**Six-axis robot arm with an air deburring spindle**

**Who needs it, and why**
- Foundries and machine shops still deburr castings by hand. The work is dusty, tiring and uneven.
- They want a floor-standing arm that arrives with its spindle fitted and can later carry other tools.

**Goals**
- 12 kg at the tool face, with its centre of mass 50 mm in front of it.
- 1,440 mm reach from the swivel axis to the wrist centre.
- Swivel of at least ±150°.
- At least 180°/s on the three main axes and 360°/s at the wrist.
- Repeatability of ±0.1 mm.
- 25 N of cutting force at the burr, from any side.
- The burr gives at least 6 mm along its own axis, because castings vary.

**Must fit**
- Bed plate: four M16 on a 260 mm square, with two 12 mm pins.
- Existing tools: 62 mm pilot, eight M4 on a 56 mm circle, 4 mm pin, 50 mm bore.
- Air die grinder: 40 mm body, 6 mm shank, 1.1 kg, 0.35 m³/min at 0.6 MPa.
- Supply: 200 V three-phase, 1,500 W; air at 0.7 MPa. Amplifiers and safety circuits stand in a separate cabinet.

**Constraints**
- No more than 150 kg with the tool, so that a small workshop hoist can place it.
- 0 to 45 °C, with metal and abrasive dust.
- Air lines must not hang where they catch on castings.
- Loss of power must not let the arm drop. The three main axes need mechanical stops that hold a run-away.

**Volume and cost**
- 1,200 a year.
- Works cost of €9,000 for arm and tool mounting, without cabinet and grinder.
- Processes and suppliers are open.

**Design reasoning**

**Reaching 1,440 mm within 150 kg**

With the shoulder on the swivel axis, the links would have to be 155 mm longer for the same reach. At full stretch the payload alone would then add 12 × 9.81 × 0.155 = 18 N m to the shoulder. I set the shoulder forward instead.

The shoulder sits 155 mm ahead of the swivel axis and 450 mm up. The lower arm is 614 mm long. The roll axis runs 200 mm above the elbow, and the wrist centre lies 640 mm along it. Stretched out, that gives 155 + 614 + √(640² + 200²) = 1,440 mm.

Mass far out costs torque, and mass at the foot costs nothing but hoisting. So base and turret are ductile iron, which also suits the swivel's stop: a run-away may dent the dog, but should not snap it. Lower arm, elbow housing, upper arm and wrist body are aluminium A356.

I estimate 52 kg for everything beyond the shoulder, with its centre 0.72 m out. At full stretch the shoulder holds 52 × 9.81 × 0.72 + 12 × 9.81 × 1.43 = 536 N m. The largest reducer that the hub takes is 165 mm across and gives 500 N m rated and 1,250 N m peak. An 850 W motor drives it: 5.39 N m × 125 × 0.8 = 539 N m. That is enough to pass through full stretch and to stand there, for the 500 N m is a rating for life while turning; but long work there under full load would wear the reducer sooner. A larger hub and reducer would cure it, and the mass limit leaves 17 kg for them; they aren't in the model yet.

The elbow needs about 200 N m and has 245. The swivel carries no weight about its axis. With some 75 kg m² stretched out, its 860 N m peak gives 11 rad/s², so it reaches 220°/s in about a third of a second. Both use the same 450 W motor. All three reducers are cycloidal, and their own main bearings carry the joints.

Sixteen M6 screws on a 151 mm circle hold the shoulder reducer to the arm. The peak torque asks 1,250 / 0.0755 = 16.6 kN of friction; 16 × 13 kN × 0.15 gives 31 kN. Hardened washers keep the heads from sinking into the aluminium.

**Where tool and hoses go**

With the grinder on the twist axis, and its tail and coupling kept in front of the flange, the burr moves about 140 mm farther out. Bend would then hold about 24 N m and roll about 27, more than the roll drive's 22. I set the tool 165 mm to the side, on two lapped 14 mm plates of 6061, so that the tail passes beside the wrist. The burr's tip is then 382 mm from the bend axis: 25 × 0.382 = 9.6 N m, plus 3.3 × 9.81 × 0.21 = 6.8 N m for the tool, plus about 2 for the wrist. Bend has 24 N m. Roll also carries the upper arm's arch, about 3 N m, and has 22. Twist needs 4.1 N m for cutting and about 4.7 for weight, against 12.7.

The price is wrist freedom. The tool goes all round only with the wrist straight. With the tool in line with the arm, the grinder's tail dips into the fork from 40° of upward bend; turned aside, it allows about 125° each way.

A bought air-float holder grips the 40 mm body and gives 8 mm along the spindle.

The hoses decide the forearm. Three wrist motors behind the elbow, with nested shafts, would fill the roll axis. I put the bend and twist motors inside the upper arm instead and keep a 50 mm passage through the roll joint. Both tool hoses slide through it in an acetal liner, then cross the wrist outside, in spiral guards. The wrist's own wires lie round the liner in three loose turns that open and close with the roll.

A motor directly on the bend joint would stand about 173 mm from the arm's centre: 63 mm to the reducer's outer face, and 110 mm of motor. A toothed belt in each prong keeps the fork within 89 mm a side.

**Six ratios from few motors**

One 100 W motor, 0.318 N m and good for 7,000 rpm, serves all three wrist axes. That saves variants; only the roll motor gets a shaft seal, because its shaft stands in grease.

- Roll: strain-wave 80:1 and spur gears of 61 and 67 teeth make 88:1, for 22 N m.
- Bend: pulleys of 20 and 24 teeth and strain-wave 80:1 make 96:1, for 24 N m.
- Twist: belt 20:75, bevels 15:30 and spur gears 15:100 make 50:1, for 12.7 N m.

At 410°/s the bend motor turns at 6,560 rpm, the fastest of the three.

Outside the bought cycloidal reducers, play matters most in twist and roll. I don't buy it off with ground gears. The twist pinion's bearings sit 0.5 mm off centre in a sleeve that rocks to close the spur mesh to 0.01 mm, and shims close the bevels to 0.01 mm. At the burr's 165 mm offset that leaves 0.01/40 × 165 + 0.01/(15 × 6.67) × 165 = 0.06 mm, before run-out and the roll mesh. An eccentric ring sets the roll pair in the same way.

The roll gears are hobbed last, at 30 HRC, so no quench distorts them. The small twist pair is loaded harder, so its teeth are induction hardened to 52 HRC and the seats ground true to them.

The roll shaft runs in two angular-contact bearings, back to back, whose load lines meet the axis 68 mm apart. The wrist hangs between the bend reducer's crossed-roller bearing and a trunnion in the other prong.

**What 1,200 a year and €9,000 allow**

Die-casting tools for the four aluminium castings would not pay back at this number, and welded boxes would need much fitting. Sand casting gives closed, cored sections for the price of patterns; it asks for draft, core openings and milled seats. Flat covers are laser-cut, and the roll motor's hood is spun. Shafts and spacers are turned from bar or tube.

**Cables, assembly, service**

Power, encoder and air lines enter at the base's rear plate. The harness lies in a slack loop round the base's pedestal, which takes up the swivel, then runs in a 28 mm sleeve past the shoulder, under a guard on the lower arm and into the elbow. Every servo motor has a spring-closed brake and an absolute encoder. The back-up cell hangs under a lid in the base and comes out with it.

The turret goes on to the base with its reducer; the reducer is bolted from below. Shoulder reducer, lower arm and elbow follow. Wrist and fork are built on the bench, where the shims are chosen. The roll drive goes in from behind on its own bulkhead, then come the other covers, the belts, the fork's side covers and the tool. Pairs of 2 mm marks across every joint but roll recover the zero after a repair; roll has no marks and must be set by measuring. Three slings lift the arm, on a lug and two eye bolts.

**Against the brief**

- Payload: met at the bend joint (12 × 9.81 × 0.15 = 17.7 N m, plus about 2 for the wrist, against 24). With the wrist bent square and the arm rolled on its side, roll also carries about 3 N m of the upper arm and is slightly over its continuous 22. At full stretch the shoulder is about 7% over its own. Both are within peak for moving, and standing there is met: the motors then hold 536/125 = 4.3 of 5.39 N m and 22.7/88 = 0.26 of 0.318. Long work at full stretch under 12 kg would wear the shoulder reducer sooner. Continuous work therefore stays open until the shoulder has its larger reducer and the roll a 100:1 strain-wave unit. With that the roll motor gives 0.318 × 110 × 0.8 = 28 N m, and 360°/s at 6,590 rpm; the unit's own rating must be checked.
- Reach: met, 1,440 mm.
- Swivel: met, ±170°.
- Speed: met, 200°/s or more on the main axes and 410°/s or more at the wrist. The main motors need at most 220 × 126 / 6 = 4,620 of their 5,000 rpm.
- Repeatability: to be tested; gear run-out adds to the 0.06 mm, and so does the roll mesh, by 0.01/50 × 382 = 0.08 mm with the wrist bent. The swivel's reducer may add more: the 1 arc minute of lost motion usually allowed for its kind is 0.00029 × 1,440 = 0.42 mm at the wrist centre, and no weight holds that joint to one side. Before release the swivel needs a reducer picked for much less lost motion, or an encoder on the joint itself.
- Cutting force: met on bend and twist. Roll carries about 21 of its 22 N m, worked out with estimated masses: to be tested, and the 100:1 unit would give it room.
- Give along the burr: met, 8 mm.
- Bed plate, tool face and grinder: met. The foot has four 18 mm holes on a 260 mm square and two reamed to 12 mm; the flange has a 62 mm pilot, eight M4 on 56 mm, a 4 mm pin and a 50 mm bore; the holder takes 40 mm.
- Electrical supply: to be tested. The motors' ratings add up to 2,050 W, so the cycle must average below 1,500 W.
- Air: to be tested. I estimate 0.06 MPa lost on the way to the grinder, so 0.66 MPa at the base would do.
- Mass: met, 133 kg with the tool.
- Temperature and dust: to be tested. Lip seals close the roll and twist joints, and a pin holds the liner when cold shrinks its press fit away.
- Air lines: missed at the shoulder, elbow and wrist, where tool hoses loop outside; met through the roll joint. Before release both hoses must be covered or held close to the arm all the way to the tool, and that tried through the whole travel of shoulder, elbow and wrist. The model doesn't have this change yet: its hoses still loop outside.
- Power loss: brakes on all six axes; holding to be tested.
- Stops: fitted on the three main axes, 1° beyond the swivel's limits and 2.5° beyond the others; impact to be tested.
- Cost: not costed; parts and hours must still be priced against the €9,000. Sand castings, one wrist motor for three axes, belts and adjustable meshes in place of ground gears serve it.

design.py (build123d, millimetres) builds the pieces and their assembly, and ends with product, the parts list, where each made piece names the folder of its shop programs. Its other words: bodies: what moves as one, the first standing still; joins: how the copies of a body hold; joints: a tree, each at 0 in the pose drawn; stops: copies that meet at the end of a range; couples: gears, screws, belts and cables; order: each copy with the way it comes from, and how far; show: about six seconds of the product at work; stands: false if it is held, hung or bolted down; mounted: what a wall, door or bench holds; part_of: the larger machine; yearly: how many are made in a year; spec: the ratings, loads, sizes and flows of such a product; drives: what moves each axis; tools: tool points with their payload; harnesses: wires and cables with their ends, holds and runs, cut to length. Part 1 of 5:

FILE: design.py
"""Six-axis hollow-wrist arm, 12 kg at 1,440 mm, with an air die grinder in a float holder."""

import functools
import math
from bisect import bisect
from collections import namedtuple
from itertools import accumulate

from build123d import *


# ---------------------------------------------------------------- kinds of sizes
# A side is the way that a face looks, and its level is its coordinate. Points (u, v) on it are (y, z), (x, z) or (x, y).
# An outline is a list of corners (u, v, radius) and of hubs that it wraps round.
Hub = namedtuple("Hub", "u v r")
Cyclo = namedtuple("Cyclo", "d spigot pcd screw hub hub_pcd hub_screw flange_from flange_to length gears")
Servo = namedtuple("Servo", "square pilot pilot_h pcd screw flange shaft shaft_h stator brake encoder_d encoder")
Gear = namedtuple("Gear", "module teeth shift start width")
Key = namedtuple("Key", "width start length")
Turned = namedtuple("Turned", "outside inside lead", defaults=[(), 0.5])  # steps (diameter, length) from z = 0, and their chamfer
Facing = namedtuple("Facing", "side level outline stock band", defaults=[4, None])
Boring = namedtuple("Boring", "side level centre d depth cored fit", defaults=[0, False])
Drilling = namedtuple("Drilling", "side level points d depth kind", defaults=["through"])  # through, blind, flat, reamed or sunk
Tapping = namedtuple("Tapping", "side level points d depth through", defaults=[False])
BackFacing = namedtuple("BackFacing", "side level centre d stock")  # a face that looks away from that side, reached through its bore


def polar(r, angle, u=0, v=0):
    return u + r * math.cos(math.radians(angle)), v + r * math.sin(math.radians(angle))


def circle(pcd, count, start=0, centre=(0, 0)):
    return [polar(pcd / 2, start + 360 * k / count, *centre) for k in range(count)]


def grid(us, vs):
    return [(u, v) for u in us for v in vs]


def oblong(u0, u1, v0, v1, r):
    return [(u0, v0, r), (u1, v0, r), (u1, v1, r), (u0, v1, r)]


def disc(d, centre=(0, 0)):
    return [Hub(*centre, d / 2)]


# ---------------------------------------------------------------- axes and pose
SHOULDER = (155, 450)
ARM_LENGTH = 614
ROLL_RISE = 200
FORK_REACH = 640
FLANGE_REACH = 100
POSE = {"swivel": 0, "shoulder": -48, "elbow": -44, "roll": 0, "bend": -94, "twist": 0}
LIMITS = {"swivel": (-170, 170), "shoulder": (-90, 155), "elbow": (-85, 150), "roll": (-180, 180), "bend": (-135, 135), "twist": (-360, 360)}

# ---------------------------------------------------------------- shop sizes
DRAFT = 1.5
STOCK = 3
LEAD = 0.5
PLAY, PILOT_PLAY = 0.04, 0.008  # come off a spigot, and off one that centres a gear
GRIP, LIGHT_GRIP, SEAT_GRIP = 0.008, 0.004, 0.01  # interference of bearing rings: k5, j5 for small ones, and M7 in aluminium
# The two roll gears are hobbed last, at 30 HRC and on their ground pilots, so that no quench puts them out of round; the shop grinds no teeth
# The twist gears' teeth get a thin skin of 52 HRC by induction, and their seats are then ground true to the teeth
BACKLASH = 0.02  # of the module, comes off each gear; an eccentric or shims then close each pair to 0.01 of play at its tightest
CLAMP_GAP = 0.5  # stays open under a cap or hub that clamps bearing rings, which come up to 0.15 under width
DOWEL, DOWEL_PLAY, SPRING_PIN, SPRING_PIN_WALL = (4, 10), 0.02, (3, 6), 0.6  # ISO 2338 and ISO 8752
KEYSEAT, KEYWAY = {2: 1.2, 3: 1.8}, {2: 1, 3: 1.4}  # DIN 6885, by the key's width: depth in the shaft and in the hub
THIN, SHEET, PLATE, COVER = 1.9, 2.66, 3.04, 4.76
PITCH = {3: 0.5, 4: 0.7, 5: 0.8, 6: 1, 8: 1.25, 10: 1.5, 12: 1.75, 16: 2}
CLEAR = {3: 3.4, 4: 4.5, 5: 5.5, 6: 6.6, 8: 9, 10: 11, 16: 18}
HEAD = {3: 5.5, 4: 7, 5: 8.5, 6: 10, 8: 13, 10: 16, 16: 24}  # ISO 4762
KEY = {3: 2.5, 4: 3, 5: 4, 6: 5, 8: 6, 10: 8, 16: 14}
SINK = {3: 6.5, 4: 8, 5: 10, 6: 11, 8: 15, 10: 18, 16: 34}
HARD_WASHER = {6: (6.4, 12, 1.6), 8: (8.4, 16, 1.6)}  # ISO 7089; they spread 13 and 24 kN of preload to under 180 MPa on aluminium
CONE = 2.24  # ISO 10642 head, in diameters

# ---------------------------------------------------------------- bought drives
RV42 = Cyclo(159, 136, 147, 6, 118, 84, 10, 17, 37, 52, 55)  # swivel
RV50 = Cyclo(165, 138, 151, 6, 118, 84, 10, 17, 37, 52, 55)  # shoulder: the largest that its hub holds
RV25 = Cyclo(133, 113, 123, 5, 94, 66, 8, 16, 34, 49, 52)  # elbow
SERVO_850 = Servo(130, 110, 5, 145, 8, 12, 19, 36, 80, 40, 108, 28)
SERVO_450 = Servo(90, 80, 4, 100, 6, 8, 16, 26, 72, 36, 78, 28)
SERVO_100 = Servo(40, 30, 2.5, 46, 4, 6, 8, 18, 58, 32, 38, 20)
MOTOR_KEY = Key(3, 7, 10)  # as the small motors come
CYCLO_RATIO, WAVE_RATIO = 126, 80
INPUT_SEAL = (30, 42, 7)
CARRIER_RING = 44  # an O-ring between the grease and the carrier's screws
INPUT_START = 6  # motor flange to the input gear's sleeve
ROLL_SEAL, FLANGE_SEAL, TAIL_SEAL, BEND_SEAL, TWIST_SEAL = (85, 100, 6), (100, 110, 5), (64, 74, 6), (8, 16, 4), (20, 28, 4)
END_CAP = (32, 7)  # closes the twist gears' bore and the lower arm's core holes
B71816, B71803, B6810, B6902, B688, RA8008 = (80, 100, 10), (17, 26, 5), (50, 65, 7), (15, 28, 7), (8, 16, 5), (80, 96, 8)
CLIP_BAND, CLIP_WIDTH, CLIP_REACH = 1.5, 14, 8  # DIN 3016 cushioned clips
TRUNK, CONDUIT, BRANCH, WRIST_WIRES, TWIST_WIRES, CELL, GRINDER_HOSE, HOSE_GUARD, FLOAT_HOSE = 24, 28, 15, 11, 7, 17, 8, 10, 6

# ---------------------------------------------------------------- base
FOOT, FOOT_TOP = oblong(-150, 150, -150, 150, 12), 18
ANCHORS = grid((-130, 130), (-130, 130))
LOCATORS = [(-100, -134), (-100, 134)]  # 12 H7
DRAINS = circle(190, 4)  # they also hold the casting on the mill
DRUM_R, DRUM_TOP, DRUM_WALL, BASE_FLOOR = 148, 194, 8, 12
SWIVEL_SEAT = 117
PEDESTAL_R, PEDESTAL_WALL, PEDESTAL_ROOF = 66, 11, 19
BOX_BACK, BOX_HALF, BOX_TOP, BOX_WALL, BOX_BLEND = -260, 131, 122, 13, 12
BOX_MOUTH = oblong(-BOX_HALF + 16, BOX_HALF - 16, BASE_FLOOR + 2, BOX_TOP - BOX_WALL, 8)
PANEL = oblong(-BOX_HALF + 3, BOX_HALF - 3, 1, BOX_TOP, 4)
PANEL_SCREWS = grid((-105, 0, 105), (7.5, BOX_TOP - 6.5))
POWER_SOCKET, SIGNAL_SOCKET, USER_SOCKET = (25, 62), (82, 62), (-30, 52)
AIR_INLETS = [(-28, 92), (-62, 92)]
SOCKET_HOLE, SOCKET_SCREWS = (34, 66), grid((-16, 16), (-41.5, 41.5))  # size 10 B bulkhead housing
USER_HOLE, USER_SCREWS = 24, grid((-12.5, 12.5), (-12.5, 12.5))
PORT_HOLE = 16.5
HATCH, LID = oblong(-243, -191, -100, 100, 8), oblong(-254, -184, -116, 116, 6)
LID_SCREWS = grid((-236, -196), (-109, 109))
EARTH_SCREW = (-170, -117)
SWIVEL_STOP, SWIVEL_STOP_TOP, SWIVEL_STOP_BLOCK = (-163, 0), 150, oblong(-180, -110, -32, 32, 12)
STOP_PAD, STOP_STUD, STOP_BOSS, OVERRUN = (28, 13), (16, 18), 34, 2.5  # the stops of shoulder and elbow meet so many degrees beyond the limits
BOARD, BOARD_SIZE, BOARD_T, BOSS_TOP = (-218, -70), (44, 50), 1.6, 22
BOARD_HOLES = grid((-17.5, 17.5), (-20.5, 20.5))
CELL_AT = (-222, -10)  # under the lid
SWIVEL_INLET = (0, 104)  # grease goes in under the reducer and leaves by the turret's plugs
LOOP_R, BASE_CLIP_ANGLE, TURRET_CLIP_ANGLE = 117, 140, 152

# ---------------------------------------------------------------- turret
SKIRT_R, SKIRT_LOW, SKIRT_WALL, DECK, DECK_T = 171, 172, 12, 210, 11
# The swivel's dog flares into a thickened stretch of the skirt. It meets the pad 1 degree beyond the limits, and, being ductile, takes the 60 kN of a run-away at full speed without breaking.
DOG_INNER, DOG_TIP, DOG_HALF, DOG_FLARE, DOG_BACKING = 149, 153, 11.5, 10, 34
SWIVEL_BOSS_R, SWIVEL_MOTOR, TURRET_CLIP = 88, 212, 193
CHEEK_FACE, CHEEK_WALL, CHEEK_FAR, SHOULDER_R = -62, 11, 50, 89
SHOULDER_SEAT, SHOULDER_MOTOR = CHEEK_FACE + 2, -18
PILLAR, PILLAR_EDGE = [(80, 150, 0), (150, 150, 0), Hub(*SHOULDER, SHOULDER_R)], 8
PILLAR_FRONT = [(CHEEK_FACE + 1, 140, 0), (CHEEK_FAR, 140, 0), (CHEEK_FAR, 368, 30), (SHOULDER_MOTOR + 3, 432, 60), (SHOULDER_MOTOR + 3, 550, 0), (CHEEK_FACE + 1, 550, 0)]
PILLAR_ROOM = [(20, DECK - 1, 7), (154, DECK - 1, 8), (206, 366, 8), (20, 366, 7)]
PILLAR_NOTCH = [(60, 235, 0), (150, 275, 90), (196, 360, 6), (60, 360, 0)]
MOTOR_POCKET = oblong(SHOULDER[0] - 67, SHOULDER[0] + 67, SHOULDER[1] - 67, SHOULDER[1] + 67, 25)
WEB_WALL = 7
WEB = [(-88, 202, 0), (152, 202, 0), (186, 310, 0), (110, 430, 0), (76, 430, 0), (50, 345, 60), (-88, 285, 20)]
# height, middle, half length, half width
FLARE = [(DECK - 2, 2, 158, 156), (222, 12, 153, 128), (246, 24, 146, 102), (286, 34, 140, 79), (340, 44, 132, 59)]
FLARE_ROOM = [(DECK - 4, 15, 118, 116), (240, 20, 108, 90), (280, 26, 96, 67), (322, 32, 84, 49)]
SHOULDER_STOP_R, SHOULDER_STOP_ANGLE = 106, -66
SHOULDER_STOP = polar(SHOULDER_STOP_R, SHOULDER_STOP_ANGLE, *SHOULDER)
STOP_RIB = [Hub(*SHOULDER_STOP, 9), Hub(180, 302, 8)]
# The arm is hoisted as it stands here, by three slings: on the lug and on two M10 eye bolts, which lie round its centre of mass.
LIFT_LUG = polar(200, 50)
EYE_SEATS, EYE_SEAT = [(-145, 49), (81, -130)], DECK + 4
DECK_PAD = [Hub(*EYE_SEATS[1], 10), Hub(42, -146, 10)]
DUCT_FACE, DUCT_BACK, DUCT_FRONT, DUCT_TOP = -175, -134, 28, 258
DUCT_END, DUCT_WALL = 24, 11
DUCT_SIDE = [(DUCT_FRONT, 173, 6), (DUCT_FRONT, 274, 8), (-16, 281, 14), (-50, DUCT_TOP + 3, 20), (-172, DUCT_TOP + 3, 6), (-172, 232, 20), (-152, 190, 14), (-45, 173, 40)]
DUCT_PLAN = [(-180, DUCT_END, 0), (-180, -190, 0), (40, -190, 0), (40, -122, 0), (-45, -122, 20), (-83, -45, 20), (-83, DUCT_END, 10)]
DUCT_ROOM_SIDE = [(16, 211, 5), (16, 270, 3), (-10, 270, 8), (-42, 248, 10), (-160, 248, 6), (-160, 228, 6), (-150, 211, 6)]
DUCT_ROOM_PLAN = [(-170, DUCT_END - DUCT_WALL, 0), (-170, -195, 0), (40, -195, 0), (40, DUCT_BACK, 0), (-52, DUCT_BACK, 25), (-94, -48, 25), (-94, DUCT_END - DUCT_WALL, 6)]
DUCT_EARS, EAR_D, EAR_DEPTH = [(-80, 182), (-151, 197)], 16, 18
DUCT_SCREWS = [(18, 186), *DUCT_EARS, (-164, 254), (-85, 254.5), (-26, 268.5)]
DUCT_HATCH, DUCT_LID = oblong(-157, -117, -145, 5, 8), oblong(-172, -102, -172, 22, 6)
DUCT_LID_SCREWS = grid((-165, -109), (-156, -70, 14))
DECK_SLOT = [Hub(-117, -12, 21), Hub(-108, -62, 22)]
DUCT_CLIP, DUCT_CLIP_TILT = (-4, 229), 8
BRANCH_HOLE, BRANCH_GROMMET, BRANCH_CLIP, BRANCH_HEADING = (-114, 230), (BRANCH, 24), (-94, 76), 50  # for the sleeved leads of swivel and shoulder
UNION = (-158, 261)
SWIVEL_GREASE, SHOULDER_GREASE = [(-22, 53), (22, 53)], [(-47, SHOULDER[1])]
DUCT_DRAIN = (-138, -124)
DECK_HOLES = [(-50, 112), (50, 112), (96, 76)]  # for the user's brackets

# ---------------------------------------------------------------- lower arm
ARM_PARTING = -104
# along the arm, back, front, outer side, inner side
BEAM = [(20, -85, 78, -120, -78), (60, -96, 58, -136, -78), (110, -101, 25, -148, -80), (170, -97, 2, -153, -88), (240, -93, -5, -154, -90), (320, -93, -5, -154, -90),
        (400, -91, 1, -151, -88), (480, -85, 17, -142, -83), (550, -70, 41, -128, -78), (605, -55, 53, -110, -78)]
BEAM_ROOM = [(178, -80, -16, -136, -103), (186, -87, -10, -144, -97), (240, -84, -14, -145, -98), (320, -84, -14, -145, -98), (400, -82, -8, -142, -96), (470, -77, 4, -134, -92), (478, -69, -2, -126, -98)]
HUB_INNER, HUB_RIM, DOME_FACE, DOME_R = -65, -117, -140, 66
HUB_SCREW_SEAT, HUB_CONE = -115, -131  # the screws' seats cut scallops into the cone round the dome
HEAD_R, HEAD_FACE, ELBOW_SEAT, HEAD_SCREW_SEAT = 57, -110, -80, -99
ARM_TIP = (0, ARM_LENGTH)
HEAD_CAP, HEAD_CAP_SCREWS = 92, circle(30, 3)
# Floor and outline of the two blind pockets in the outer side; the beam is a closed box between them.
ARM_POCKETS = [(-114, [(-74, 30, 12), (32, 60, 12), (-15, 166, 20), (-74, 166, 20)]), (-106, [(-64, 490, 12), (-6, 490, 12), (10, 551, 12), (-50, 551, 12)])]
POCKET_FILLET = 8
ARM_DRAINS = [(-44, 126), (-22, 120), (-50, 504), (-19, 504)]  # they also hold the casting on the mill
CORE_HOLES, CORE_PRINT, CORE_BEAD, BEAD_FACE = [(-49, 250), (-45, 400)], 26, 54, -84  # beaded and capped, in the inner side
ARM_PAD, GUARD_FRONT, GUARD_BACK, GUARD_TOP, GUARD_SPAN = -155, -6, -92, -191, (250, 348)
GUARD = [(GUARD_FRONT, -118), (GUARD_FRONT, -160), (-34, GUARD_TOP), (-72, GUARD_TOP), (GUARD_BACK, -168), (GUARD_BACK, -118)]  # inside line
GUARD_BEND, GUARD_HOLE, GUARD_SCREWS = 12, 6, grid([-130], (266, 332))
GUARD_EYE, GUARD_EYE_AT = 8, 295  # a sight hole in the front slope
ARM_CLIPS, ARM_CLIP_TILT, HOSE_CLIP = [(-51, 268), (-57, 330)], 96, (-74, 299)
DOME_GREASE, DOME_BOSS, DOME_TOP, DOME_HOLES = (-5, -24), 84, DOME_FACE - 2, circle(100, 2, 95)
GAUGE_LUG = (44, -96)  # angle and level of a plugged, blind seat for the zeroing gauge
ELBOW_STOP_R, ELBOW_STOP_ANGLES = 86, (-100, 218)
ELBOW_STOPS = [polar(ELBOW_STOP_R, angle, *ARM_TIP) for angle in ELBOW_STOP_ANGLES]

# ---------------------------------------------------------------- elbow housing
ELBOW_R, ELBOW_FACE, ELBOW_MOTOR, STRUT_ANGLE = 73, ELBOW_SEAT + RV25.flange_to, 12, 42
STRUT_SIDES = (-43, 18)
STRUT = [Hub(0, 0, ELBOW_R), (262, 138, 12), (262, 185, 9), (112, 185, 9), (108, 92, 32)]
ROLL_AXIS, ROLL_DRIVE = (0, ROLL_RISE), (-96, ROLL_RISE)
CASE_BACK, CASE_FRONT, BARREL_R = 100, 268, 66
# across, front, bottom, top, front radius
CASE_ROWS = [(0, 240, 134, 266, 18), (-100, 238, 136.5, 263.5, 20), (-140, 234, 142, 258, 24), (-156, 222, 147, 253, 28), (-165, 198, 153, 247, 28), (-170, 166, 162, 238, 24)]
CASE_LUGS = [(47, 152), (47, 248), (-52, 135), (-52, 265), (-171, 234), (-156, 172)]
HOSE_LUG = CASE_LUGS[1]  # its screw also holds the grinder hose
BARREL = Hub(*ROLL_AXIS, BARREL_R + 1)
CASE_COVER = [BARREL, Hub(*CASE_LUGS[0], 7), BARREL, Hub(*CASE_LUGS[1], 7), BARREL, Hub(*CASE_LUGS[3], 7), (-157, 255, 14), Hub(*CASE_LUGS[4], 7), (-166, 221, 8), (-166, 158, 12), (-126, 138, 20), Hub(*CASE_LUGS[2], 7)]
SNOUT_SIDES, SNOUT_MOUTH, SNOUT_ANGLE, SNOUT_BORE = (-114, -168), (112, -141, 108), 50, 38
SNOUT = [(*polar(36, SNOUT_ANGLE + 90, *SNOUT_MOUTH[::2]), 6), (*polar(31, SNOUT_ANGLE - 90, *SNOUT_MOUTH[::2]), 8), (186, 136, 30), (170, 180, 8), (106, 180, 6), (106, 135, 3)]
BULKHEAD_BACK, BULKHEAD_T = 191, 10
WHEEL_END, MOTOR_END, LEDGE_WIDTH = Hub(*ROLL_AXIS, 57.5), Hub(*ROLL_DRIVE, 53.5), 3
# Four M4 at the waist and three M3 round each end, in lobes of the rim, press the bulkhead's gasket all round
LOBE_R, LOBE_REACH, RIM_SCREW_R, WHEEL_LOBES, MOTOR_LOBES = 10, 61, 57.5, (-64, 0, 64), (124, 180, 236)
LOBES = {angle: Hub(*polar(LOBE_REACH - LOBE_R, angle, *end[:2]), LOBE_R) for end, angles in ((WHEEL_END, WHEEL_LOBES), (MOTOR_END, MOTOR_LOBES)) for angle in angles}
BULKHEAD = [WHEEL_END, *(hub for angle in WHEEL_LOBES for hub in (LOBES[angle], WHEEL_END)), MOTOR_END, *(LOBES[angle] for angle in MOTOR_LOBES), MOTOR_END]
RIM_SCREWS = [polar(RIM_SCREW_R - LOBE_REACH + LOBE_R, angle, *lobe[:2]) for angle, lobe in LOBES.items()]
BULKHEAD_SCREWS = [(-41, ROLL_RISE - 49), (-60, ROLL_RISE - 48), (-41, ROLL_RISE + 49), (-60, ROLL_RISE + 48)]
ROLL_BEARINGS, ROLL_WHEEL_AT, ROLL_SHAFT_AT, ROLL_PINION_AT = (230, 256), 192, 224, 207
ROLL_MOTOR, ROLL_UNIT, WAVE_SCREW = 160, 175, (0, -4)
ROLL_WHEEL_TEETH, ROLL_PINION_TEETH = Gear(1.5, 67, 0, 18, 12), Gear(1.5, 61, 0, 2, 13)
ROLL_WHEEL_WEB = ROLL_SHAFT_AT - CLAMP_GAP - ROLL_WHEEL_AT
ROLL_WHEEL = Turned([(ROLL_SEAL[0], 18), (103.5, 12), (86, 8)], [(54, ROLL_WHEEL_WEB), (B71816[0] + GRIP + PILOT_PLAY, ROLL_BEARINGS[0] - ROLL_SHAFT_AT + CLAMP_GAP)])
ROLL_PINION = Turned([(50, 2), (94.5, 13)], [(38, 2), (12, 7), (40, 6)])
ROLL_SHAFT = Turned([(B71816[0] + GRIP, 42), (ROLL_SEAL[0] - PLAY, 17)], [(54, 57), (57, 2)])
# The roll bearings stand back to back, so that their 25 degree load lines meet the axis 68 apart. Wheel and cap clamp the two stacks.
# The rings are ground flush and both spacers to one length, so the fits alone give the preload, about 2.5 kN, whatever the rings' width.
ROLL_SPACING, ROLL_SEAT = ROLL_BEARINGS[1] - ROLL_BEARINGS[0] - B71816[2], B71816[1] - 2 * SEAT_GRIP
INNER_SPACER = Turned([(85, ROLL_SPACING)], [(80.2, ROLL_SPACING)], 0.3)
OUTER_SPACER = Turned([(99.8, ROLL_SPACING)], [(94, ROLL_SPACING)], 0.3)
ROLL_CAP = Turned([(ROLL_SEAT - PLAY, 2 + CLAMP_GAP), (126, 10 - CLAMP_GAP)], [(93, 6), (ROLL_SEAL[1], 6)])
LINER, LINER_AT = Turned([(53.6, 130), (54.09, 57), (56.6, 2)], [(50, 189)]), 94
TIE_AT, TIE_ANGLE, TIE_HOLE, TIE_SPAN = 170, 145, 4, 9  # two holes in the liner take the tie of the wrist wires
# A spring pin, in line with the tie and sunk under the inner spacer, turns the liner with the shaft, warm or cold
LINER_PIN, LINER_PIN_AT, LINER_PIN_TOP, LINER_PIN_HOLE = (3, 14), 248, 39.4, 3.2
ADAPTER = Turned([(79, 15)], [(SERVO_100.pilot, 5), (56, 10)])
ROLL_CAP_SCREWS, ROLL_UNIT_SCREWS, ROLL_PINION_SCREWS = circle(113, 6), circle(71, 6, 30), circle(27, 6)
# The roll reducer sits off centre in a ring. Turned in its slots, the ring moves the pinion 0.17 into or out of mesh
ECCENTRIC, ROLL_THROW, ECCENTRIC_PCD, ECCENTRIC_SLOT = Turned([(104, 4), (86 - 3 * PLAY, BULKHEAD_T)], [(58, 4 + BULKHEAD_T)]), 1, 95, (5, 16)
ECCENTRIC_AXIS, ECCENTRIC_ANGLES = (ROLL_DRIVE[0], ROLL_RISE - ROLL_THROW), range(30, 360, 60)
ECCENTRIC_SCREWS = [polar(ECCENTRIC_PCD / 2, angle, *ECCENTRIC_AXIS) for angle in ECCENTRIC_ANGLES]
ROLL_PILOT, WASHER_T = 63, 0.8
HOOD_AT, HOOD_BORE, HOOD_DEPTH, HOOD_RIM, HOOD_T, HOOD_BENDS = (-91, 204), 70, 78, 92, 1.21, (16, 2.5)  # over the roll motor's tail and plugs
HOOD_SCREWS = circle(84, 4, 45)
ROLL_HOLES = circle(68, 10, 90)
WIRE_WAY, WIRE_SLOT = (20, 37), [Hub(-5, 34, 6), Hub(5, 34, 6)]  # width and reach of the groove that the liner closes, and its way on into the upper arm
FORK_SCREWS, ROLL_WHEEL_SCREWS = [ROLL_HOLES[k] for k in (1, 3, 4, 6, 7, 9)], ROLL_HOLES[2::3]  # the fork screws' heads pass through the wheel and bear on the shaft
ROLL_PIN, ROLL_PIN_DEPTH = (34, 0), 5  # a dowel, shut in between blind holes in shaft and wheel
ELBOW_GREASE = -20
LEAD_GROMMET = (14, 20)
USER_FACE = 32
BOW_FEET, BOW_REACH = [(-140, 177), (-140, 223)], 88
GEAR_BOSS, GEAR_BOSS_FACE = [Hub(*ROLL_DRIVE, 32), Hub(*ROLL_AXIS, 36)], 245
GEAR_PLUG_SEAT, GEAR_GREASE = 232, [(-118, 166), (-118, 234)]


def on_strut(along, across):
    return polar(across, STRUT_ANGLE + 90, *polar(along, STRUT_ANGLE))


STRUT_ROOM = [(*on_strut(58, -64), 8), (*on_strut(262, -64), 8), (120, 128, 8), (119, 85, 25), (48, 73, 8), (*on_strut(70, -18), 60)]
STRUT_RIB = [(*on_strut(s, t), r) for s, t, r in oblong(30, 268, -70, -59, 5)]
USER_PAD = [(*on_strut(s, t), r) for s, t, r in oblong(82, 204, -71, 1, 10)]
USER_POCKET = [(*on_strut(s, t), r) for s, t, r in oblong(94, 192, -59, -11, 8)]
USER_PLATE_SCREWS = [on_strut(s, t) for s, t in grid((91, 195), (-62, -8))]
ARM_SOCKET, AIR_OUTLET, LEAD_HOLE = on_strut(170, -35), on_strut(137, -35), on_strut(109, -35)

# ---------------------------------------------------------------- upper arm
FORK_BACK, FORK_WALL, FORK_HALF, FORK_GAP, BELT_FLOOR, TIP_R = -360, -338, 84, 67, 72, 54
FORK = [Hub(0, 0, TIP_R), (-150, 80, 500), (-358, 80, 24), (-358, -22, 14), (-200, -22, 400)]
FORK_WINDOW = [(80, -FORK_GAP, 0), (80, FORK_GAP, 0), (-115, FORK_GAP, 200), (-214, 50, 44), (-214, -50, 44), (-115, -FORK_GAP, 200)]
CHANNEL, CHANNEL_ROOF = oblong(FORK_WALL, -100, -53, 53, 13), 25
MOTOR_ROOM = oblong(-344, -220, 29.5, 73.5, 4)
COVER_SCREWS = [(-346, 68), (-205, 72.5), (-105, 65), polar(46.5, 65), polar(46.5, 0), polar(46.5, -65), (-53, -38.5), (-120, -27.5), (-205, -15), (-280, -15), (-348, -12)]
BRACKET_HOLES = grid([-208], (-60, 60))
BELT_PITCH, BELT_WIDTH, BELT_PLANE, PULLEY_WIDTH, PULLEY_RIM = 3, 6, 75, 6.4, 1.6  # S3M belts
MOTOR_TEETH, BEND_TEETH, TWIST_TEETH = 20, 24, 75
GROOVE_W, GROOVE_DEPTH = 1.9, 1.1
TWIST_MOTOR, BEND_MOTOR, MOTOR_SEAT = (-243, 51.5), (-295.5, 51.5), 65
MOTOR_PLATE, MOTOR_PLATE_SCREWS, TENSION = oblong(-23, 23, -45, 21, 5), grid((-13, 13), [-36]), 1.5
# A plate under the bend belt shuts in the twist motor's leads
LEAD_GUARD = [(-270, 8, 4), (-198, 8, 4), (-198, 64, 4), (-222, 64, 3), (-222, 72, 3), (-270, 72, 3)]
LEAD_GUARD_SEAT, LEAD_GUARD_SCREWS = 70, grid([-205], (14, 58))
BAY_FLOOR, TWIST_CLIP, MOTOR_TIE, JACKET_END = MOTOR_SEAT + 2, (-298, 27), 40, 7
BEND_BOSS, BEND_SEAT, BEND_OUTPUT, BEND_LID = 46, 53, 44, 63
BEND_UNIT_D, BEND_NOSE_D, BEND_OUTPUT_D = 80, 66, 50
BEND_UNIT_SCREWS, BEND_OUTPUT_SCREWS, BEND_GREASE = circle(74, 12, 15), circle(36, 8), circle(38, 2, 90)
BEND_HOUSING = Turned([(BEND_UNIT_D - PLAY, 4), (52, 7)], [(B688[1], 6), (13, 1), (BEND_SEAL[1], BEND_SEAL[2])], 0.3)
# Shims between the bend shaft's shoulder and its outer bearing are chosen for 0.03 to 0.08 of end float
BEND_SHIM = (B688[0] + 0.1, 10, CLAMP_GAP)
BEND_SHAFT = Turned([(B688[0] + LIGHT_GRIP, 5), (10.03, 14 - BEND_SHIM[2]), (B688[0] + LIGHT_GRIP, 10 + BEND_SHIM[2]), (8 - 0.02, 9)], (), 0.3)
BEND_KEY = Key(2, 31, 6)
FLAT = 0.5  # depth of the flat under the wave generator
# The trunnion is screwed to the wrist and turns in the prong's bearing. It holds both bearings and the seal of the twist shaft
TWIST_PAD, TWIST_BOSS, TRUNNION_AT, TRUNNION_SPIGOT, TWIST_SHAFT_AT = -66, -74, -79, 30, -80.5
PRONG_BEARING, TWIST_BEARINGS = -73.5, (-75, -68)
TRUNNION = Turned([(54, 5.5), (B6810[0] + GRIP, 8.5), (TRUNNION_SPIGOT - 0.02, 2)], [(TWIST_SEAL[1], TWIST_SEAL[2]), (B71803[1], B71803[2]), (23.5, 2), (B71803[1], B71803[2])], 0.3)
TRUNNION_SPACER = Turned([(54, 1.5)], [(50.2, 1.5)], 0.2)
TRUNNION_SCREWS = [polar(20, angle) for angle in (65, 115, 245, 295)]
# The bevel pinion's keyed shank slides into the shaft. One screw draws pinion and pulley on to its ends, over shims that are chosen on the bench for 250 N of preload
SHANK, SHANK_KEY, SHANK_THREAD, PRELOAD_SHIM, TWIST_PULLEY_PIN, TWIST_PULLEY_WEB = (8, 17), Key(2, 1, 8), (4, 8), (8, 14, CLAMP_GAP), (-7, 0), 2.5
TWIST_SHAFT = Turned([(TWIST_SEAL[0], 5), (19, 0.5), (B71803[0] + LIGHT_GRIP, 12 - CLAMP_GAP)], [(SHANK[0], 17.5 - CLAMP_GAP)], 0.3)

# ---------------------------------------------------------------- wrist
WRIST_SIDE, WRIST_CHEEK, WRIST_BACK, WRIST_FRONT, WRIST_R, WRIST_TAIL = -65, 45, 55, 82, 60, -46
# along the wrist, from y, to y, half height
GEAR_SIDE = [(-44, -68, -26, 44), (4, -68, -26, 44), (36, -68, -26, 37), (52, -67, -25, 33), (66, -57, -24, 30)]
CHEEK_SIDE = [(-36, 28, 47, 36), (4, 28, 47, 36), (36, 27, 45, 33), (66, 24, 45, 36)]
WRIST_LUGS, LUG_R = circle(129, 4, 45), 7.5
WRIST_FACE, CAP_T, CAP_SCREW_SEAT = 81.5, 13.5, 9
# The cap seats on the wrist's face. It presses the output bearing's split outer ring through shims that are chosen for 0.05 to 0.07 of nip
CAP_SHIM = (91, RA8008[1] - 0.6, CLAMP_GAP)
TWIST_DRIVE = (-46, 0)
TWIST_WHEEL_TEETH, TWIST_PINION_TEETH = Gear(0.8, 100, -0.3, 9, 8), Gear(0.8, 15, 0.3, 57.5, 8.5)
BEVEL_MODULE, BEVEL_TEETH, BEVEL_FACE, BEVEL_SEAT, BEVEL_BORE, BEVEL_KEY = 1, (15, 30), 5.5, 6, 10, Key(3, 1.5, 8)
TWIST_WHEEL_AT, TWIST_PINION_AT, SLEEVE_AT, FLANGE_AT = 56, 6.5, 17, 76
TWIST_WHEEL = Turned([(TAIL_SEAL[0], 9), (81.12, 8), (76, 3), (58 - PILOT_PLAY, 3.5)], [(50, 23.5)], 0.3)
TWIST_PINION = Turned([(BEVEL_BORE - 0.01, 10.5), (B6902[0] + LIGHT_GRIP, 33), (17.5, 2), (10, 12), (14.08, 8.5)], (), 0.3)
TWIST_SPACER = Turned([(85, 3)], [(76.2, 3)], 0.3)
# The pinion's bearings sit off centre in the sleeve. Two set screws on its flat rock it, 0.13 into or out of mesh, and lock it
SLEEVE_D, TWIST_THROW, SLEEVE_FLAT, SLEEVE_LOCK = END_CAP[0], 0.5, 13, 33
SLEEVE, SLEEVE_AXIS = Turned([(SLEEVE_D - 0.02, 33)], [(23, 33)], 0.3), (TWIST_DRIVE[0], TWIST_THROW)
SLEEVE_SCREWS = grid([SLEEVE_LOCK], (TWIST_DRIVE[0] - 6.5, TWIST_DRIVE[0] + 6.5))
WRIST_INLET, WRIST_VENT = (-4, -42), (70, 0)  # grease passes the bevels, the pinion's open bearings and the spur pair
TOOL_FLANGE = Turned([(RA8008[0] + GRIP, RA8008[2] - CLAMP_GAP), (85, 6), (FLANGE_SEAL[0], 6), (62 - PLAY, 4)], [(58, 4 - CLAMP_GAP), (50, 20)], 0.3)
TOOL_SCREWS, TOOL_PIN, TWIST_WHEEL_SCREWS = circle(56, 8, 22.5), polar(28, 90), circle(70, 8)

# ---------------------------------------------------------------- tool
TOOL_FACE, TOOL_T, TOOL_OFFSET, LAP = FLANGE_REACH - 3.5, 14, 165, (50, 96)
TOOL_PLATE = [(-43, LAP[1], 3), (-43, -46, 26), (43, -46, 26), (43, LAP[1], 3)]
HOLDER_PLATE = [(-43, LAP[0], 3), (43, LAP[0], 3), Hub(0, TOOL_OFFSET, 41)]
HOLDER_D, HOLDER_CAP_D, HOLDER_PCD, GRINDER_D = 84, 60, 71, 40
HOLDER_STEPS, HOLDER_PORT = (7, 52, 86, 108, 122), 17
FLOAT, PISTON, QUILL = 8, (70, 32, 42), (48, 58)  # the holder's stroke; its piston's diameter, start and end; the quill's two diameters
LAP_SCREWS, HOLDER_SCREWS = [(0, 62), (0, 84)], circle(HOLDER_PCD, 4, 45)
COUPLER, QUICK = 24, 62
WHIP_BEND, WHIP_LEAN = Axis((0, 200, 0), (-1, 0, 0)), 13
GRINDER_SCREWS = [(0, 62), (0, 77)]
GRINDER_SPAN, COLLET_END, BURR_END = (-68, 180), 204, 234


# ================================================================ sketches and features
WAYS = {"X": Vector(1, 0, 0), "Y": Vector(0, 1, 0), "Z": Vector(0, 0, 1)}
PLANES = {"X": Plane.YZ, "Y": Plane.XZ, "Z": Plane.XY}


def way(side):
    return WAYS[side[-1]] * (-1 if side[0] == "-" else 1)


def point(side, level, u=0, v=0):
    return PLANES[side[-1]].from_local_coords((u, v, 0)) + WAYS[side[-1]] * level


def at(side, level, centre=(0, 0), turn=0):
    """A place whose z looks to that side."""
    return Location(Plane(point(side, level, *centre), x_dir=PLANES[side[-1]].x_dir, z_dir=way(side))) * Rot(0, 0, turn)


def shifted(points, centre):
    return [(u + centre[0], v + centre[1], *rest) for u, v, *rest in points]


def tangent(a, b):
    """The straight from circle a to circle b, each (u, v, r), with r negative where the outline is hollow."""
    heading = math.atan2(b[1] - a[1], b[0] - a[0]) - math.asin((b[2] - a[2]) / math.dist(a[:2], b[:2]))
    return [(c[0] + c[2] * math.sin(heading), c[1] - c[2] * math.cos(heading)) for c in (a, b)], heading


def sketch(side, level, outline, inset=0):
    """The face inside an outline of straights and arcs."""
    if len(outline) == 1:
        return Face(Wire.make_circle(outline[0].r - inset, Plane(at("+" + side[-1], level, outline[0][:2]))))
    if sum(a[0] * b[1] - a[1] * b[0] for a, b in zip(outline, outline[1:] + outline[:1])) < 0:
        outline = outline[::-1]
    bare = [(n[0], n[1], n[2] if isinstance(n, Hub) else 0) for n in outline]
    headings = [tangent(a, b)[1] for a, b in zip(bare, bare[1:] + bare[:1])]
    arcs = []
    for k, node in enumerate(outline):
        turn = (headings[k] - headings[k - 1]) % math.tau
        u, v, r = node[0], node[1], node[2] - inset
        if not isinstance(node, Hub):
            turn -= math.tau * (turn > math.pi)
            r = 0 if not node[2] else max(r, 0.5) if turn > 0 else min(-node[2] - inset, -0.5)
            u, v = polar((r + inset) / math.cos(turn / 2), math.degrees(headings[k - 1] + turn / 2) + 90, u, v)
        arcs.append([point(side, level, *polar(r, math.degrees(headings[k - 1] + turn * f) - 90, u, v)) for f in (0, 0.5, 1)])
    edges = []
    for arc, following in zip(arcs, arcs[1:] + arcs[:1]):
        edges += [Edge.make_three_point_arc(*arc)] if (arc[0] - arc[2]).length > 1e-6 else []
        edges.append(Edge.make_line(arc[2], following[0]))
    return Face(Wire(edges))


def prism(axis, start, end, outline, inset=0):
    return Solid.extrude(sketch(axis, start, outline, inset), WAYS[axis[-1]] * (end - start))


def rim(shape, axis, level):
    """The edges that lie at that level."""
    return [e for e in shape.edges() if all(abs((e @ f).dot(WAYS[axis]) - level) < 1e-3 for f in (0, 0.4, 1))]


def drafted(axis, parting, ends, outline, edge=0, inset=0, draft=DRAFT):
    """A cast body that narrows from the parting to one end or two, with its far edges rounded."""
    levels = sorted({parting, *ends})
    solid = Solid.make_loft([sketch(axis, h, outline, inset + abs(h - parting) * math.tan(math.radians(draft))).outer_wire() for h in levels], ruled=True)
    return solid.fillet(edge, [e for h in ends for e in rim(solid, axis, h)]) if edge else solid


def blend(builder, solid, r):
    """Adds a solid, with a fillet along the seam."""
    add(solid)
    fillet(builder.edges(Select.NEW), r)


def spun(axis, profile, centre=(0, 0)):
    """A body of revolution through corners (radius, level, fillet)."""
    return Solid.revolve(sketch("Y", 0, [(*p, 0)[:3] for p in profile]), 360, Axis.Z).transform_shape(Matrix(at("+" + axis, 0, centre).wrapped.Transformation()))


def rod(axis, start, end, d, centre=(0, 0)):
    return prism(axis, start, end, disc(d, centre))


def section(x, y0, y1, z0, z1, mid, fullness):
    """A full, rounded section across X. Its halves, above and below mid, lean in by twice the draft."""
    y, half, edges = (y0 + y1) / 2, (y1 - y0) / 2, []
    for high, power in zip((z1 - mid, z0 - mid), fullness):
        lean = math.tan(math.radians(2 * DRAFT)) * abs(high)
        turns = [k * math.pi / 400 for k in range(401)]
        rise = [abs(math.sin(t)) ** (2 / power) if 0 < k < 400 else 0 for k, t in enumerate(turns)]
        fine = [Vector(x, y + (half - lean * r) * math.copysign(abs(math.cos(t)) ** (2 / power), math.cos(t)), mid + high * r) for t, r in zip(turns, rise)]
        run = [0, *accumulate((b - a).length for a, b in zip(fine, fine[1:]))]
        spots = [(bisect(run, s := run[-1] * k / 12) - 1, s) for k in range(1, 12)]
        points = [fine[0], *(fine[i] + (fine[i + 1] - fine[i]) * ((s - run[i]) / (run[i + 1] - run[i])) for i, s in spots), fine[-1]]
        ways = [Vector(0, -lean, sign * high).normalized() * (run[-1] / 12) for sign in (1, -1)]
        edges.append(Edge.make_spline(points, ways, parameters=list(range(13)), scale=False))
    return Wire(edges)


def evenly(rows, count):
    """Rows at even steps, on curves that pass through the given ones and never overshoot them."""
    steps = [math.hypot(b[0] - a[0], max(abs(v - u) for u, v in zip(a[1:], b[1:]))) for a, b in zip(rows, rows[1:])]
    rates = [[(v - u) / h for u, v in zip(a, b)] for a, b, h in zip(rows, rows[1:], steps)]
    slopes = [rates[0], *([2 * p * q / (p + q) if p * q > 0 else 0 for p, q in zip(a, b)] for a, b in zip(rates, rates[1:])), rates[-1]]
    for i in range(count):
        s, k = i * sum(steps) / (count - 1), 0
        while k < len(steps) - 1 and s > steps[k]:
            s, k = s - steps[k], k + 1
        t, h = s / steps[k], steps[k]
        yield [(1 + 2 * t) * (1 - t) ** 2 * a + t * (1 - t) ** 2 * h * p + t * t * (3 - 2 * t) * b + t * t * (t - 1) * h * q for a, b, p, q in zip(rows[k], rows[k + 1], slopes[k], slopes[k + 1])]


def flowing(rows, mid, fullness, plane=Plane.XY, count=14):
    """A smooth body along X through rows (x, y0, y1, z0, z1)."""
    return Solid.make_loft([plane * section(*row, mid, fullness) for row in evenly(rows, count)])


def stepped(steps, lead, sign):
    """The line (radius, z) of turned steps, each edge that stands out chamfered; sign is 1 outside and -1 inside."""
    line, z = [], 0
    for k, (d, length) in enumerate(steps):
        before, after = (min(lead, sign * (d - steps[n][0]) / 2) if 0 <= n < len(steps) else lead for n in (k - 1, k + 1))
        line += [(d / 2 - sign * before, z), (d / 2, z + lead)] if before > 0 else [(d / 2, z)]
        z += length
        line += [(d / 2, z - lead), (d / 2 - sign * after, z)] if after > 0 else [(d / 2, z)]
    return [p for p, q in zip(line, line[1:] + [(-1, -1)]) if math.dist(p, q) > 1e-6]


def length(turned):
    return sum(step[1] for step in turned.outside)


def half_section(turned):
    inside = stepped(turned.inside, turned.lead, -1) if turned.inside else [(0, 0), (0, length(turned))]
    return sketch("Y", 0, [(r, z, 0) for r, z in stepped(turned.outside, turned.lead, 1) + inside[::-1]])


def tap_depths(cut):
    """How deep the tap and its drill go."""
    pitch = PITCH[cut.d]
    return (cut.depth + 2 * pitch + 0.2, cut.depth + 3.5 * pitch + 0.5) if cut.through else (cut.depth, cut.depth + 3 * pitch)


def cutters(cut):
    """The solids that one machined feature takes away."""
    if isinstance(cut, Facing):
        return [Solid.extrude(sketch(cut.side, cut.level, cut.outline), way(cut.side) * cut.stock)]
    r, tip = cut.d / 2, math.tan(math.radians(20))
    if isinstance(cut, BackFacing):
        line = [(r, 0), (r, -cut.stock), (0, -cut.stock)]
    elif isinstance(cut, Boring):
        line = ([(r + LEAD, 0), (r, -LEAD)] if cut.fit else [(r, 0)]) + [(r, -cut.depth), (0, -cut.depth)]
    elif isinstance(cut, Tapping):
        core, (tapped, drilled) = r - PITCH[cut.d] / 2, tap_depths(cut)
        line = [(r, 0), (r, -tapped)] + ([(0, -tapped)] if cut.through else [(core, -tapped), (core, -drilled), (0, -drilled - core * tip)])
    else:
        head = next((CONE * d / 2 for d in CLEAR if CLEAR[d] == cut.d), r)
        line = ([(head, 0), (r, r - head)] if cut.kind == "sunk" else [(r, 0)]) + [(r, -cut.depth)]
        line += [(r - 0.1, -cut.depth), (r - 0.1, -cut.depth - 1), (0, -cut.depth - 1 - r * tip)] if cut.kind == "reamed" else [(0, -cut.depth - r * tip * (cut.kind != "flat"))]
    tool = spun("Z", [(0, 0), *line])
    return [tool.moved(at(cut.side, cut.level, p)) for p in getattr(cut, "points", None) or [cut.centre]]


def machined(cuts):
    return [solid for cut in cuts for solid in cutters(cut)]


def sunk_holes(side, level, points, screw, seat, end, washers=False):
    """Counterbored screw holes from level, with the heads' seat and the far face at those levels."""
    sink = HARD_WASHER[screw][1] + 1 if washers else SINK[screw]
    return [Drilling(side, level, points, sink, abs(level - seat), "flat"), Drilling(side, seat, points, CLEAR[screw], abs(seat - end) + 0.5)]


def zero_mark(side, level, p):
    """One of two small holes that line up across a joint at its zero: they tell the motor's turn, and its encoder the rest."""
    return Drilling(side, level, [p], 2, 2.5, "blind")


def pad_threads(side, level, points):
    return Tapping(side, level, points, STOP_STUD[0], STOP_STUD[1] + 3)


def dog(pad_r, pad_angle, sign, root):
    """The outline of a stop dog, for a pad that stands at that angle at the joint's limit: a radial face with a buttress behind it."""
    face = pad_angle + sign * (OVERRUN + math.degrees(math.asin(STOP_PAD[0] / 2 / pad_r)))
    return [(*polar(r, face + sign * angle), 3) for r, angle in ((root, 0), (pad_r + 10, 0), (pad_r + 10, 10), (root, 26))]


def flank(module, teeth, shift, tip=1):
    """Points (radius, half angle of the tooth) up an involute flank of 20 degrees, from root to tip."""
    angle, pitch = math.radians(20), module * teeth / 2
    base, root, top = pitch * math.cos(angle), pitch + module * (shift - 1.25), pitch + module * (shift + tip)
    half = (math.pi / 2 + 2 * shift * math.tan(angle) - BACKLASH) / teeth + math.tan(angle) - angle
    radii = [root + (top - root) * k / 8 for k in range(9)]
    return [(r, math.degrees(half - math.tan(a := math.acos(min(base / r, 1))) + a)) for r in radii]


def tooth_gaps(gear):
    """The gaps of a spur gear that has a tooth on +x."""
    step, line = 360 / gear.teeth, flank(gear.module, gear.teeth, gear.shift, 1.05)
    left, right = ([Vector(*polar(r, base + sign * a), gear.start) for r, a in line] for base, sign in ((0, 1), (step, -1)))
    gap = Face(Wire([Edge.make_spline(left), Edge.make_three_point_arc(left[-1], Vector(*polar(line[-1][0] + 0.2, step / 2), gear.start), right[-1]), Edge.make_spline(right), Edge.make_line(right[0], left[0])]))
    return [gap.rotate(Axis.Z, k * step) for k in range(gear.teeth)]


def clip_screw(centre, heading, d):
    """Where the screw of a clip stands: to the left of the bundle's heading."""
    return polar(d / 2 + CLIP_REACH, heading + 90, *centre)


def keyway(start, end, width, reach, side="+X"):
    return prism("Z", start, end, oblong(0, reach, -width / 2, width / 2, 0)).rotate(Axis.Z, 90 * (side == "+Y"))


def motor_seat(side, level, centre, servo, wall, turn=0):
    """Pilot, seal bore, shaft hole and threads for a main motor."""
    sign, recess = way(side).dot(WAYS[side[-1]]), servo.pilot_h + 1
    return [Boring(side, level, centre, servo.pilot, recess, fit=True),
            Boring(side, level - sign * recess, centre, INPUT_SEAL[1], INPUT_SEAL[2] + 3, fit=True),
            Boring(side, level - sign * (recess + INPUT_SEAL[2] + 3), centre, INPUT_SEAL[0] + 4, wall - recess - INPUT_SEAL[2] - 2),
            Tapping(side, level, circle(servo.pcd, 4, 45 + turn, centre), servo.screw, 2 * servo.screw + 3)]


# ================================================================ castings: each is its skin, less its rooms, less what is machined
BASE_CLIP = polar(LOOP_R, BASE_CLIP_ANGLE)
BASE_CLIP_SCREW, CELL_CLIP_SCREW = clip_screw(BASE_CLIP, BASE_CLIP_ANGLE + 90, TRUNK), clip_screw(CELL_AT, -90, CELL)
EARTH_STUD = (-201, 90)  # its boss is left bare of paint
BASE_CUTS = [
    Facing("-Z", 0, oblong(-275, 155, -155, 155, 5)),
    *sunk_holes("-Z", SWIVEL_SEAT - PEDESTAL_ROOF - 5, circle(RV42.hub_pcd, 9), RV42.hub_screw, SWIVEL_SEAT - PEDESTAL_ROOF, SWIVEL_SEAT + 5),
    Drilling("-Z", 0, ANCHORS, CLEAR[16], FOOT_TOP + 2),
    Drilling("-Z", 0, LOCATORS, 12, 12, "reamed"),
    Facing("+Z", DRUM_TOP, disc(2 * DRUM_R), band=16),
    Facing("+Z", SWIVEL_SEAT + 2, disc(2 * PEDESTAL_R + 6)),
    Boring("+Z", SWIVEL_SEAT + 2, (0, 0), RV42.hub, 2, fit=True),
    Facing("+Z", BOX_TOP, oblong(-275, -181, -140, 140, 10)),
    Tapping("+Z", BOX_TOP, LID_SCREWS, 5, BOX_WALL, True),
    Facing("-X", BOX_BACK, oblong(-140, 140, -8, 135, 10), 8, 34),
    Tapping("-X", BOX_BACK, PANEL_SCREWS, 5, 11)]
BASE_JIG = [
    Drilling("+Z", BASE_FLOOR, DRAINS, CLEAR[6], 8),
    Tapping("+Z", BOSS_TOP, [BASE_CLIP_SCREW, EARTH_STUD], 5, 13),
    Tapping("+Z", BOSS_TOP, shifted(BOARD_HOLES, BOARD), 3, 8),
    pad_threads("+Z", SWIVEL_STOP_TOP, [SWIVEL_STOP]),
    Tapping("-X", -PEDESTAL_R - 1, [SWIVEL_INLET], 10, 14),
    Drilling("-X", -PEDESTAL_R - 1, [SWIVEL_INLET], 8, PEDESTAL_R + 2, "blind"),
    Drilling("+Z", SWIVEL_SEAT + 5, [(0, 0)], 10, SWIVEL_SEAT + 6 - SWIVEL_INLET[1], "blind"),
    zero_mark("+Y", DRUM_R - 3.4, (0, SKIRT_LOW - 7)),
    Tapping("+Z", BOX_TOP + STOCK, [EARTH_SCREW], 8, 14)]

@functools.cache
def base_skin():
    with BuildPart() as skin:
        add(drafted("Z", -STOCK, [FOOT_TOP], FOOT, 2))
        add(spun("Z", [(0, 5), (DRUM_R + 9, 5), (DRUM_R + 9, FOOT_TOP - 1), (DRUM_R - 0.8, FOOT_TOP + 1, 6), (DRUM_R - 4.2, DRUM_TOP + STOCK), (0, DRUM_TOP + STOCK)]) & prism("Z", 0, DECK, FOOT, 2.6))
        add(drafted("Z", -STOCK, [BOX_TOP + STOCK], oblong(BOX_BACK - 6, -55, -BOX_HALF, BOX_HALF, 6), 3, draft=1.1))
        blend(skin, drafted("Z", BOX_TOP, [SWIVEL_STOP_TOP], SWIVEL_STOP_BLOCK, 2), 3)
        root, top = DRUM_R - 3, BOX_TOP + STOCK
        cove = spun("Z", [(0, top - 2), (root + 2 * BOX_BLEND, top - 2), (root + 1.5, top + 0.5, BOX_BLEND), (root - 2, top + 2 * BOX_BLEND), (0, top + 2 * BOX_BLEND)])
        add(cove & drafted("Z", BOX_TOP, [DRUM_TOP], oblong(BOX_BACK, 0, -BOX_HALF, BOX_HALF, 0), inset=6))
        for side in (-1, 1):  # scoops over the rear anchors
            add(drafted("Z", BOX_TOP + 20, [FOOT_TOP], [(-152, side * 160, 0), (-152, side * 109, 17), (-106, side * 109, 5), (-30, side * 160, 0)]), mode=Mode.SUBTRACT)
    return skin.part


@functools.cache
def base_rooms():
    with BuildPart() as rooms:
        inner = DRUM_R - DRUM_WALL
        add(spun("Z", [(0, SWIVEL_SEAT + 5), (PEDESTAL_R, SWIVEL_SEAT + 5, 2), (PEDESTAL_R + 3, BASE_FLOOR, 6), (inner - 1, BASE_FLOOR, 6), (inner - 4, DRUM_TOP + 10), (0, DRUM_TOP + 10)]))
        plan = [(BOX_BACK - 15, -125, 0), (-160, -125, 0), (-160, -100, 12), (-85, -92, 0), (-85, 92, 0), (-160, 100, 12), (-160, 125, 0), (BOX_BACK - 15, 125, 0)]
        add(prism("X", BOX_BACK - 12, -80, BOX_MOUTH) & prism("Z", 0, BOX_TOP, plan))
        add(prism("Z", BOX_TOP - 20, BOX_TOP + 10, HATCH))
        bosses = [[Hub(*BASE_CLIP, 11), Hub(*BASE_CLIP_SCREW, 10)], disc(18, EARTH_STUD), *(disc(9, p) for p in shifted(BOARD_HOLES, BOARD))]
        add([drafted("Z", BASE_FLOOR - 1, [BOSS_TOP], boss, draft=3) for boss in bosses], mode=Mode.SUBTRACT)
        add([drafted("Z", -STOCK - 1, [5], disc(24, p), 2, draft=8) for p in DRAINS])
        hollow, roof = PEDESTAL_R - PEDESTAL_WALL, SWIVEL_SEAT - PEDESTAL_ROOF - 2
        add(spun("Z", [(0, -10), (hollow + 4, -10), (hollow + 1, roof, 4), (0, roof)]))
    return rooms.part


def make_base():
    with BuildPart() as base:
        add(base_skin())
        add(base_rooms(), mode=Mode.SUBTRACT)
        add(machined(BASE_CUTS + BASE_JIG), mode=Mode.SUBTRACT)
    return base.part


SWIVEL_FACE, SWIVEL_ROOF = SWIVEL_SEAT + RV42.flange_to, SWIVEL_SEAT + RV42.gears + 15
LOOP_CLIP = polar(LOOP_R, TURRET_CLIP_ANGLE)
LOOP_CLIP_SCREW = clip_screw(LOOP_CLIP, TURRET_CLIP_ANGLE + 90, TRUNK)
DUCT_CLIP_SCREW, BRANCH_CLIP_SCREW = clip_screw(DUCT_CLIP, DUCT_CLIP_TILT, CONDUIT), clip_screw(BRANCH_CLIP, BRANCH_HEADING, BRANCH)
TURRET_CUTS = [
    Facing("-Z", SWIVEL_FACE, disc(2 * SWIVEL_BOSS_R + 4), band=30),
    Boring("-Z", SWIVEL_FACE, (0, 0), RV42.spigot, 16, RV42.spigot - 12, True),
    Tapping("-Z", SWIVEL_FACE, circle(RV42.pcd, 16), RV42.screw, 17),
    Facing("+Z", SWIVEL_MOTOR, oblong(-48, 48, -45, 66, 10)),
    *motor_seat("+Z", SWIVEL_MOTOR, (0, 0), SERVO_450, SWIVEL_MOTOR - SWIVEL_ROOF),
    Facing("+Z", DUCT_TOP, oblong(-182, -100, -186, 34, 10)),
    Tapping("+Z", DUCT_TOP, DUCT_LID_SCREWS, 5, 10, True),
    *(Facing("+Z", EYE_SEAT, disc(27, p), 12) for p in EYE_SEATS),
    Facing("-Y", CHEEK_FACE, [Hub(*SHOULDER, SHOULDER_R), Hub(*SHOULDER_STOP, STOP_BOSS / 2 + 3)]),
    Boring("-Y", CHEEK_FACE, SHOULDER, RV50.hub, 2, fit=True),
    pad_threads("-Y", CHEEK_FACE, [SHOULDER_STOP]),
    Facing("-Y", DUCT_FACE, oblong(-180, 36, 165, 290, 10), band=52),
    Tapping("-Y", DUCT_FACE, DUCT_SCREWS, 5, 11),
    Facing("+Y", SHOULDER_MOTOR, MOTOR_POCKET),
    *motor_seat("+Y", SHOULDER_MOTOR, SHOULDER, SERVO_850, SHOULDER_MOTOR - SHOULDER_SEAT),
    *sunk_holes("+Y", SHOULDER_MOTOR - 6, circle(RV50.hub_pcd, 9, 0, SHOULDER), RV50.hub_screw, SHOULDER_SEAT + PEDESTAL_ROOF, SHOULDER_SEAT)]
TURRET_HOLDS = [Tapping("+Z", DECK, DECK_HOLES, 6, DECK_T, True), Drilling("+Z", DECK + 1, [DUCT_DRAIN], CLEAR[6], 26)]
TURRET_JIG = [
    Tapping("+Z", SWIVEL_MOTOR, SWIVEL_GREASE, 8, SWIVEL_MOTOR - SWIVEL_ROOF + 1, True),
    Tapping("-X", SHOULDER[0] - SHOULDER_R, SHOULDER_GREASE, 10, 14),
    Drilling("-X", SHOULDER[0] - SHOULDER_R, SHOULDER_GREASE, 8, SHOULDER_R - 16),
    Tapping("-Z", TURRET_CLIP, [LOOP_CLIP_SCREW], 5, 12),
    Tapping("-Y", DUCT_BACK, [DUCT_CLIP_SCREW], 5, 12, True),
    Tapping("+Z", DECK, [BRANCH_CLIP_SCREW], 5, 14, True),
    Drilling("+Y", DUCT_END, [BRANCH_HOLE], BRANCH_GROMMET[1], DUCT_WALL + 1),
    Tapping("+X", DUCT_FRONT, [UNION], 10, 12, True),
    Tapping("+Z", EYE_SEAT, EYE_SEATS, 10, EYE_SEAT - DECK + DECK_T, True),
    zero_mark("+Y", SKIRT_R, (0, SKIRT_LOW + 6)),
    zero_mark("+X", SHOULDER[0] + SHOULDER_R + 0.2, (CHEEK_FACE + 12, SHOULDER[1])),
    Drilling("+Z", DECK + 10, [LIFT_LUG], 11, 17)]


def flare(rows):
    """The cheek flares out round the swivel motor."""
    return Solid.make_loft([Wire.make_ellipse(a, b, Plane((x, 0, z))) for z, x, a, b in rows])
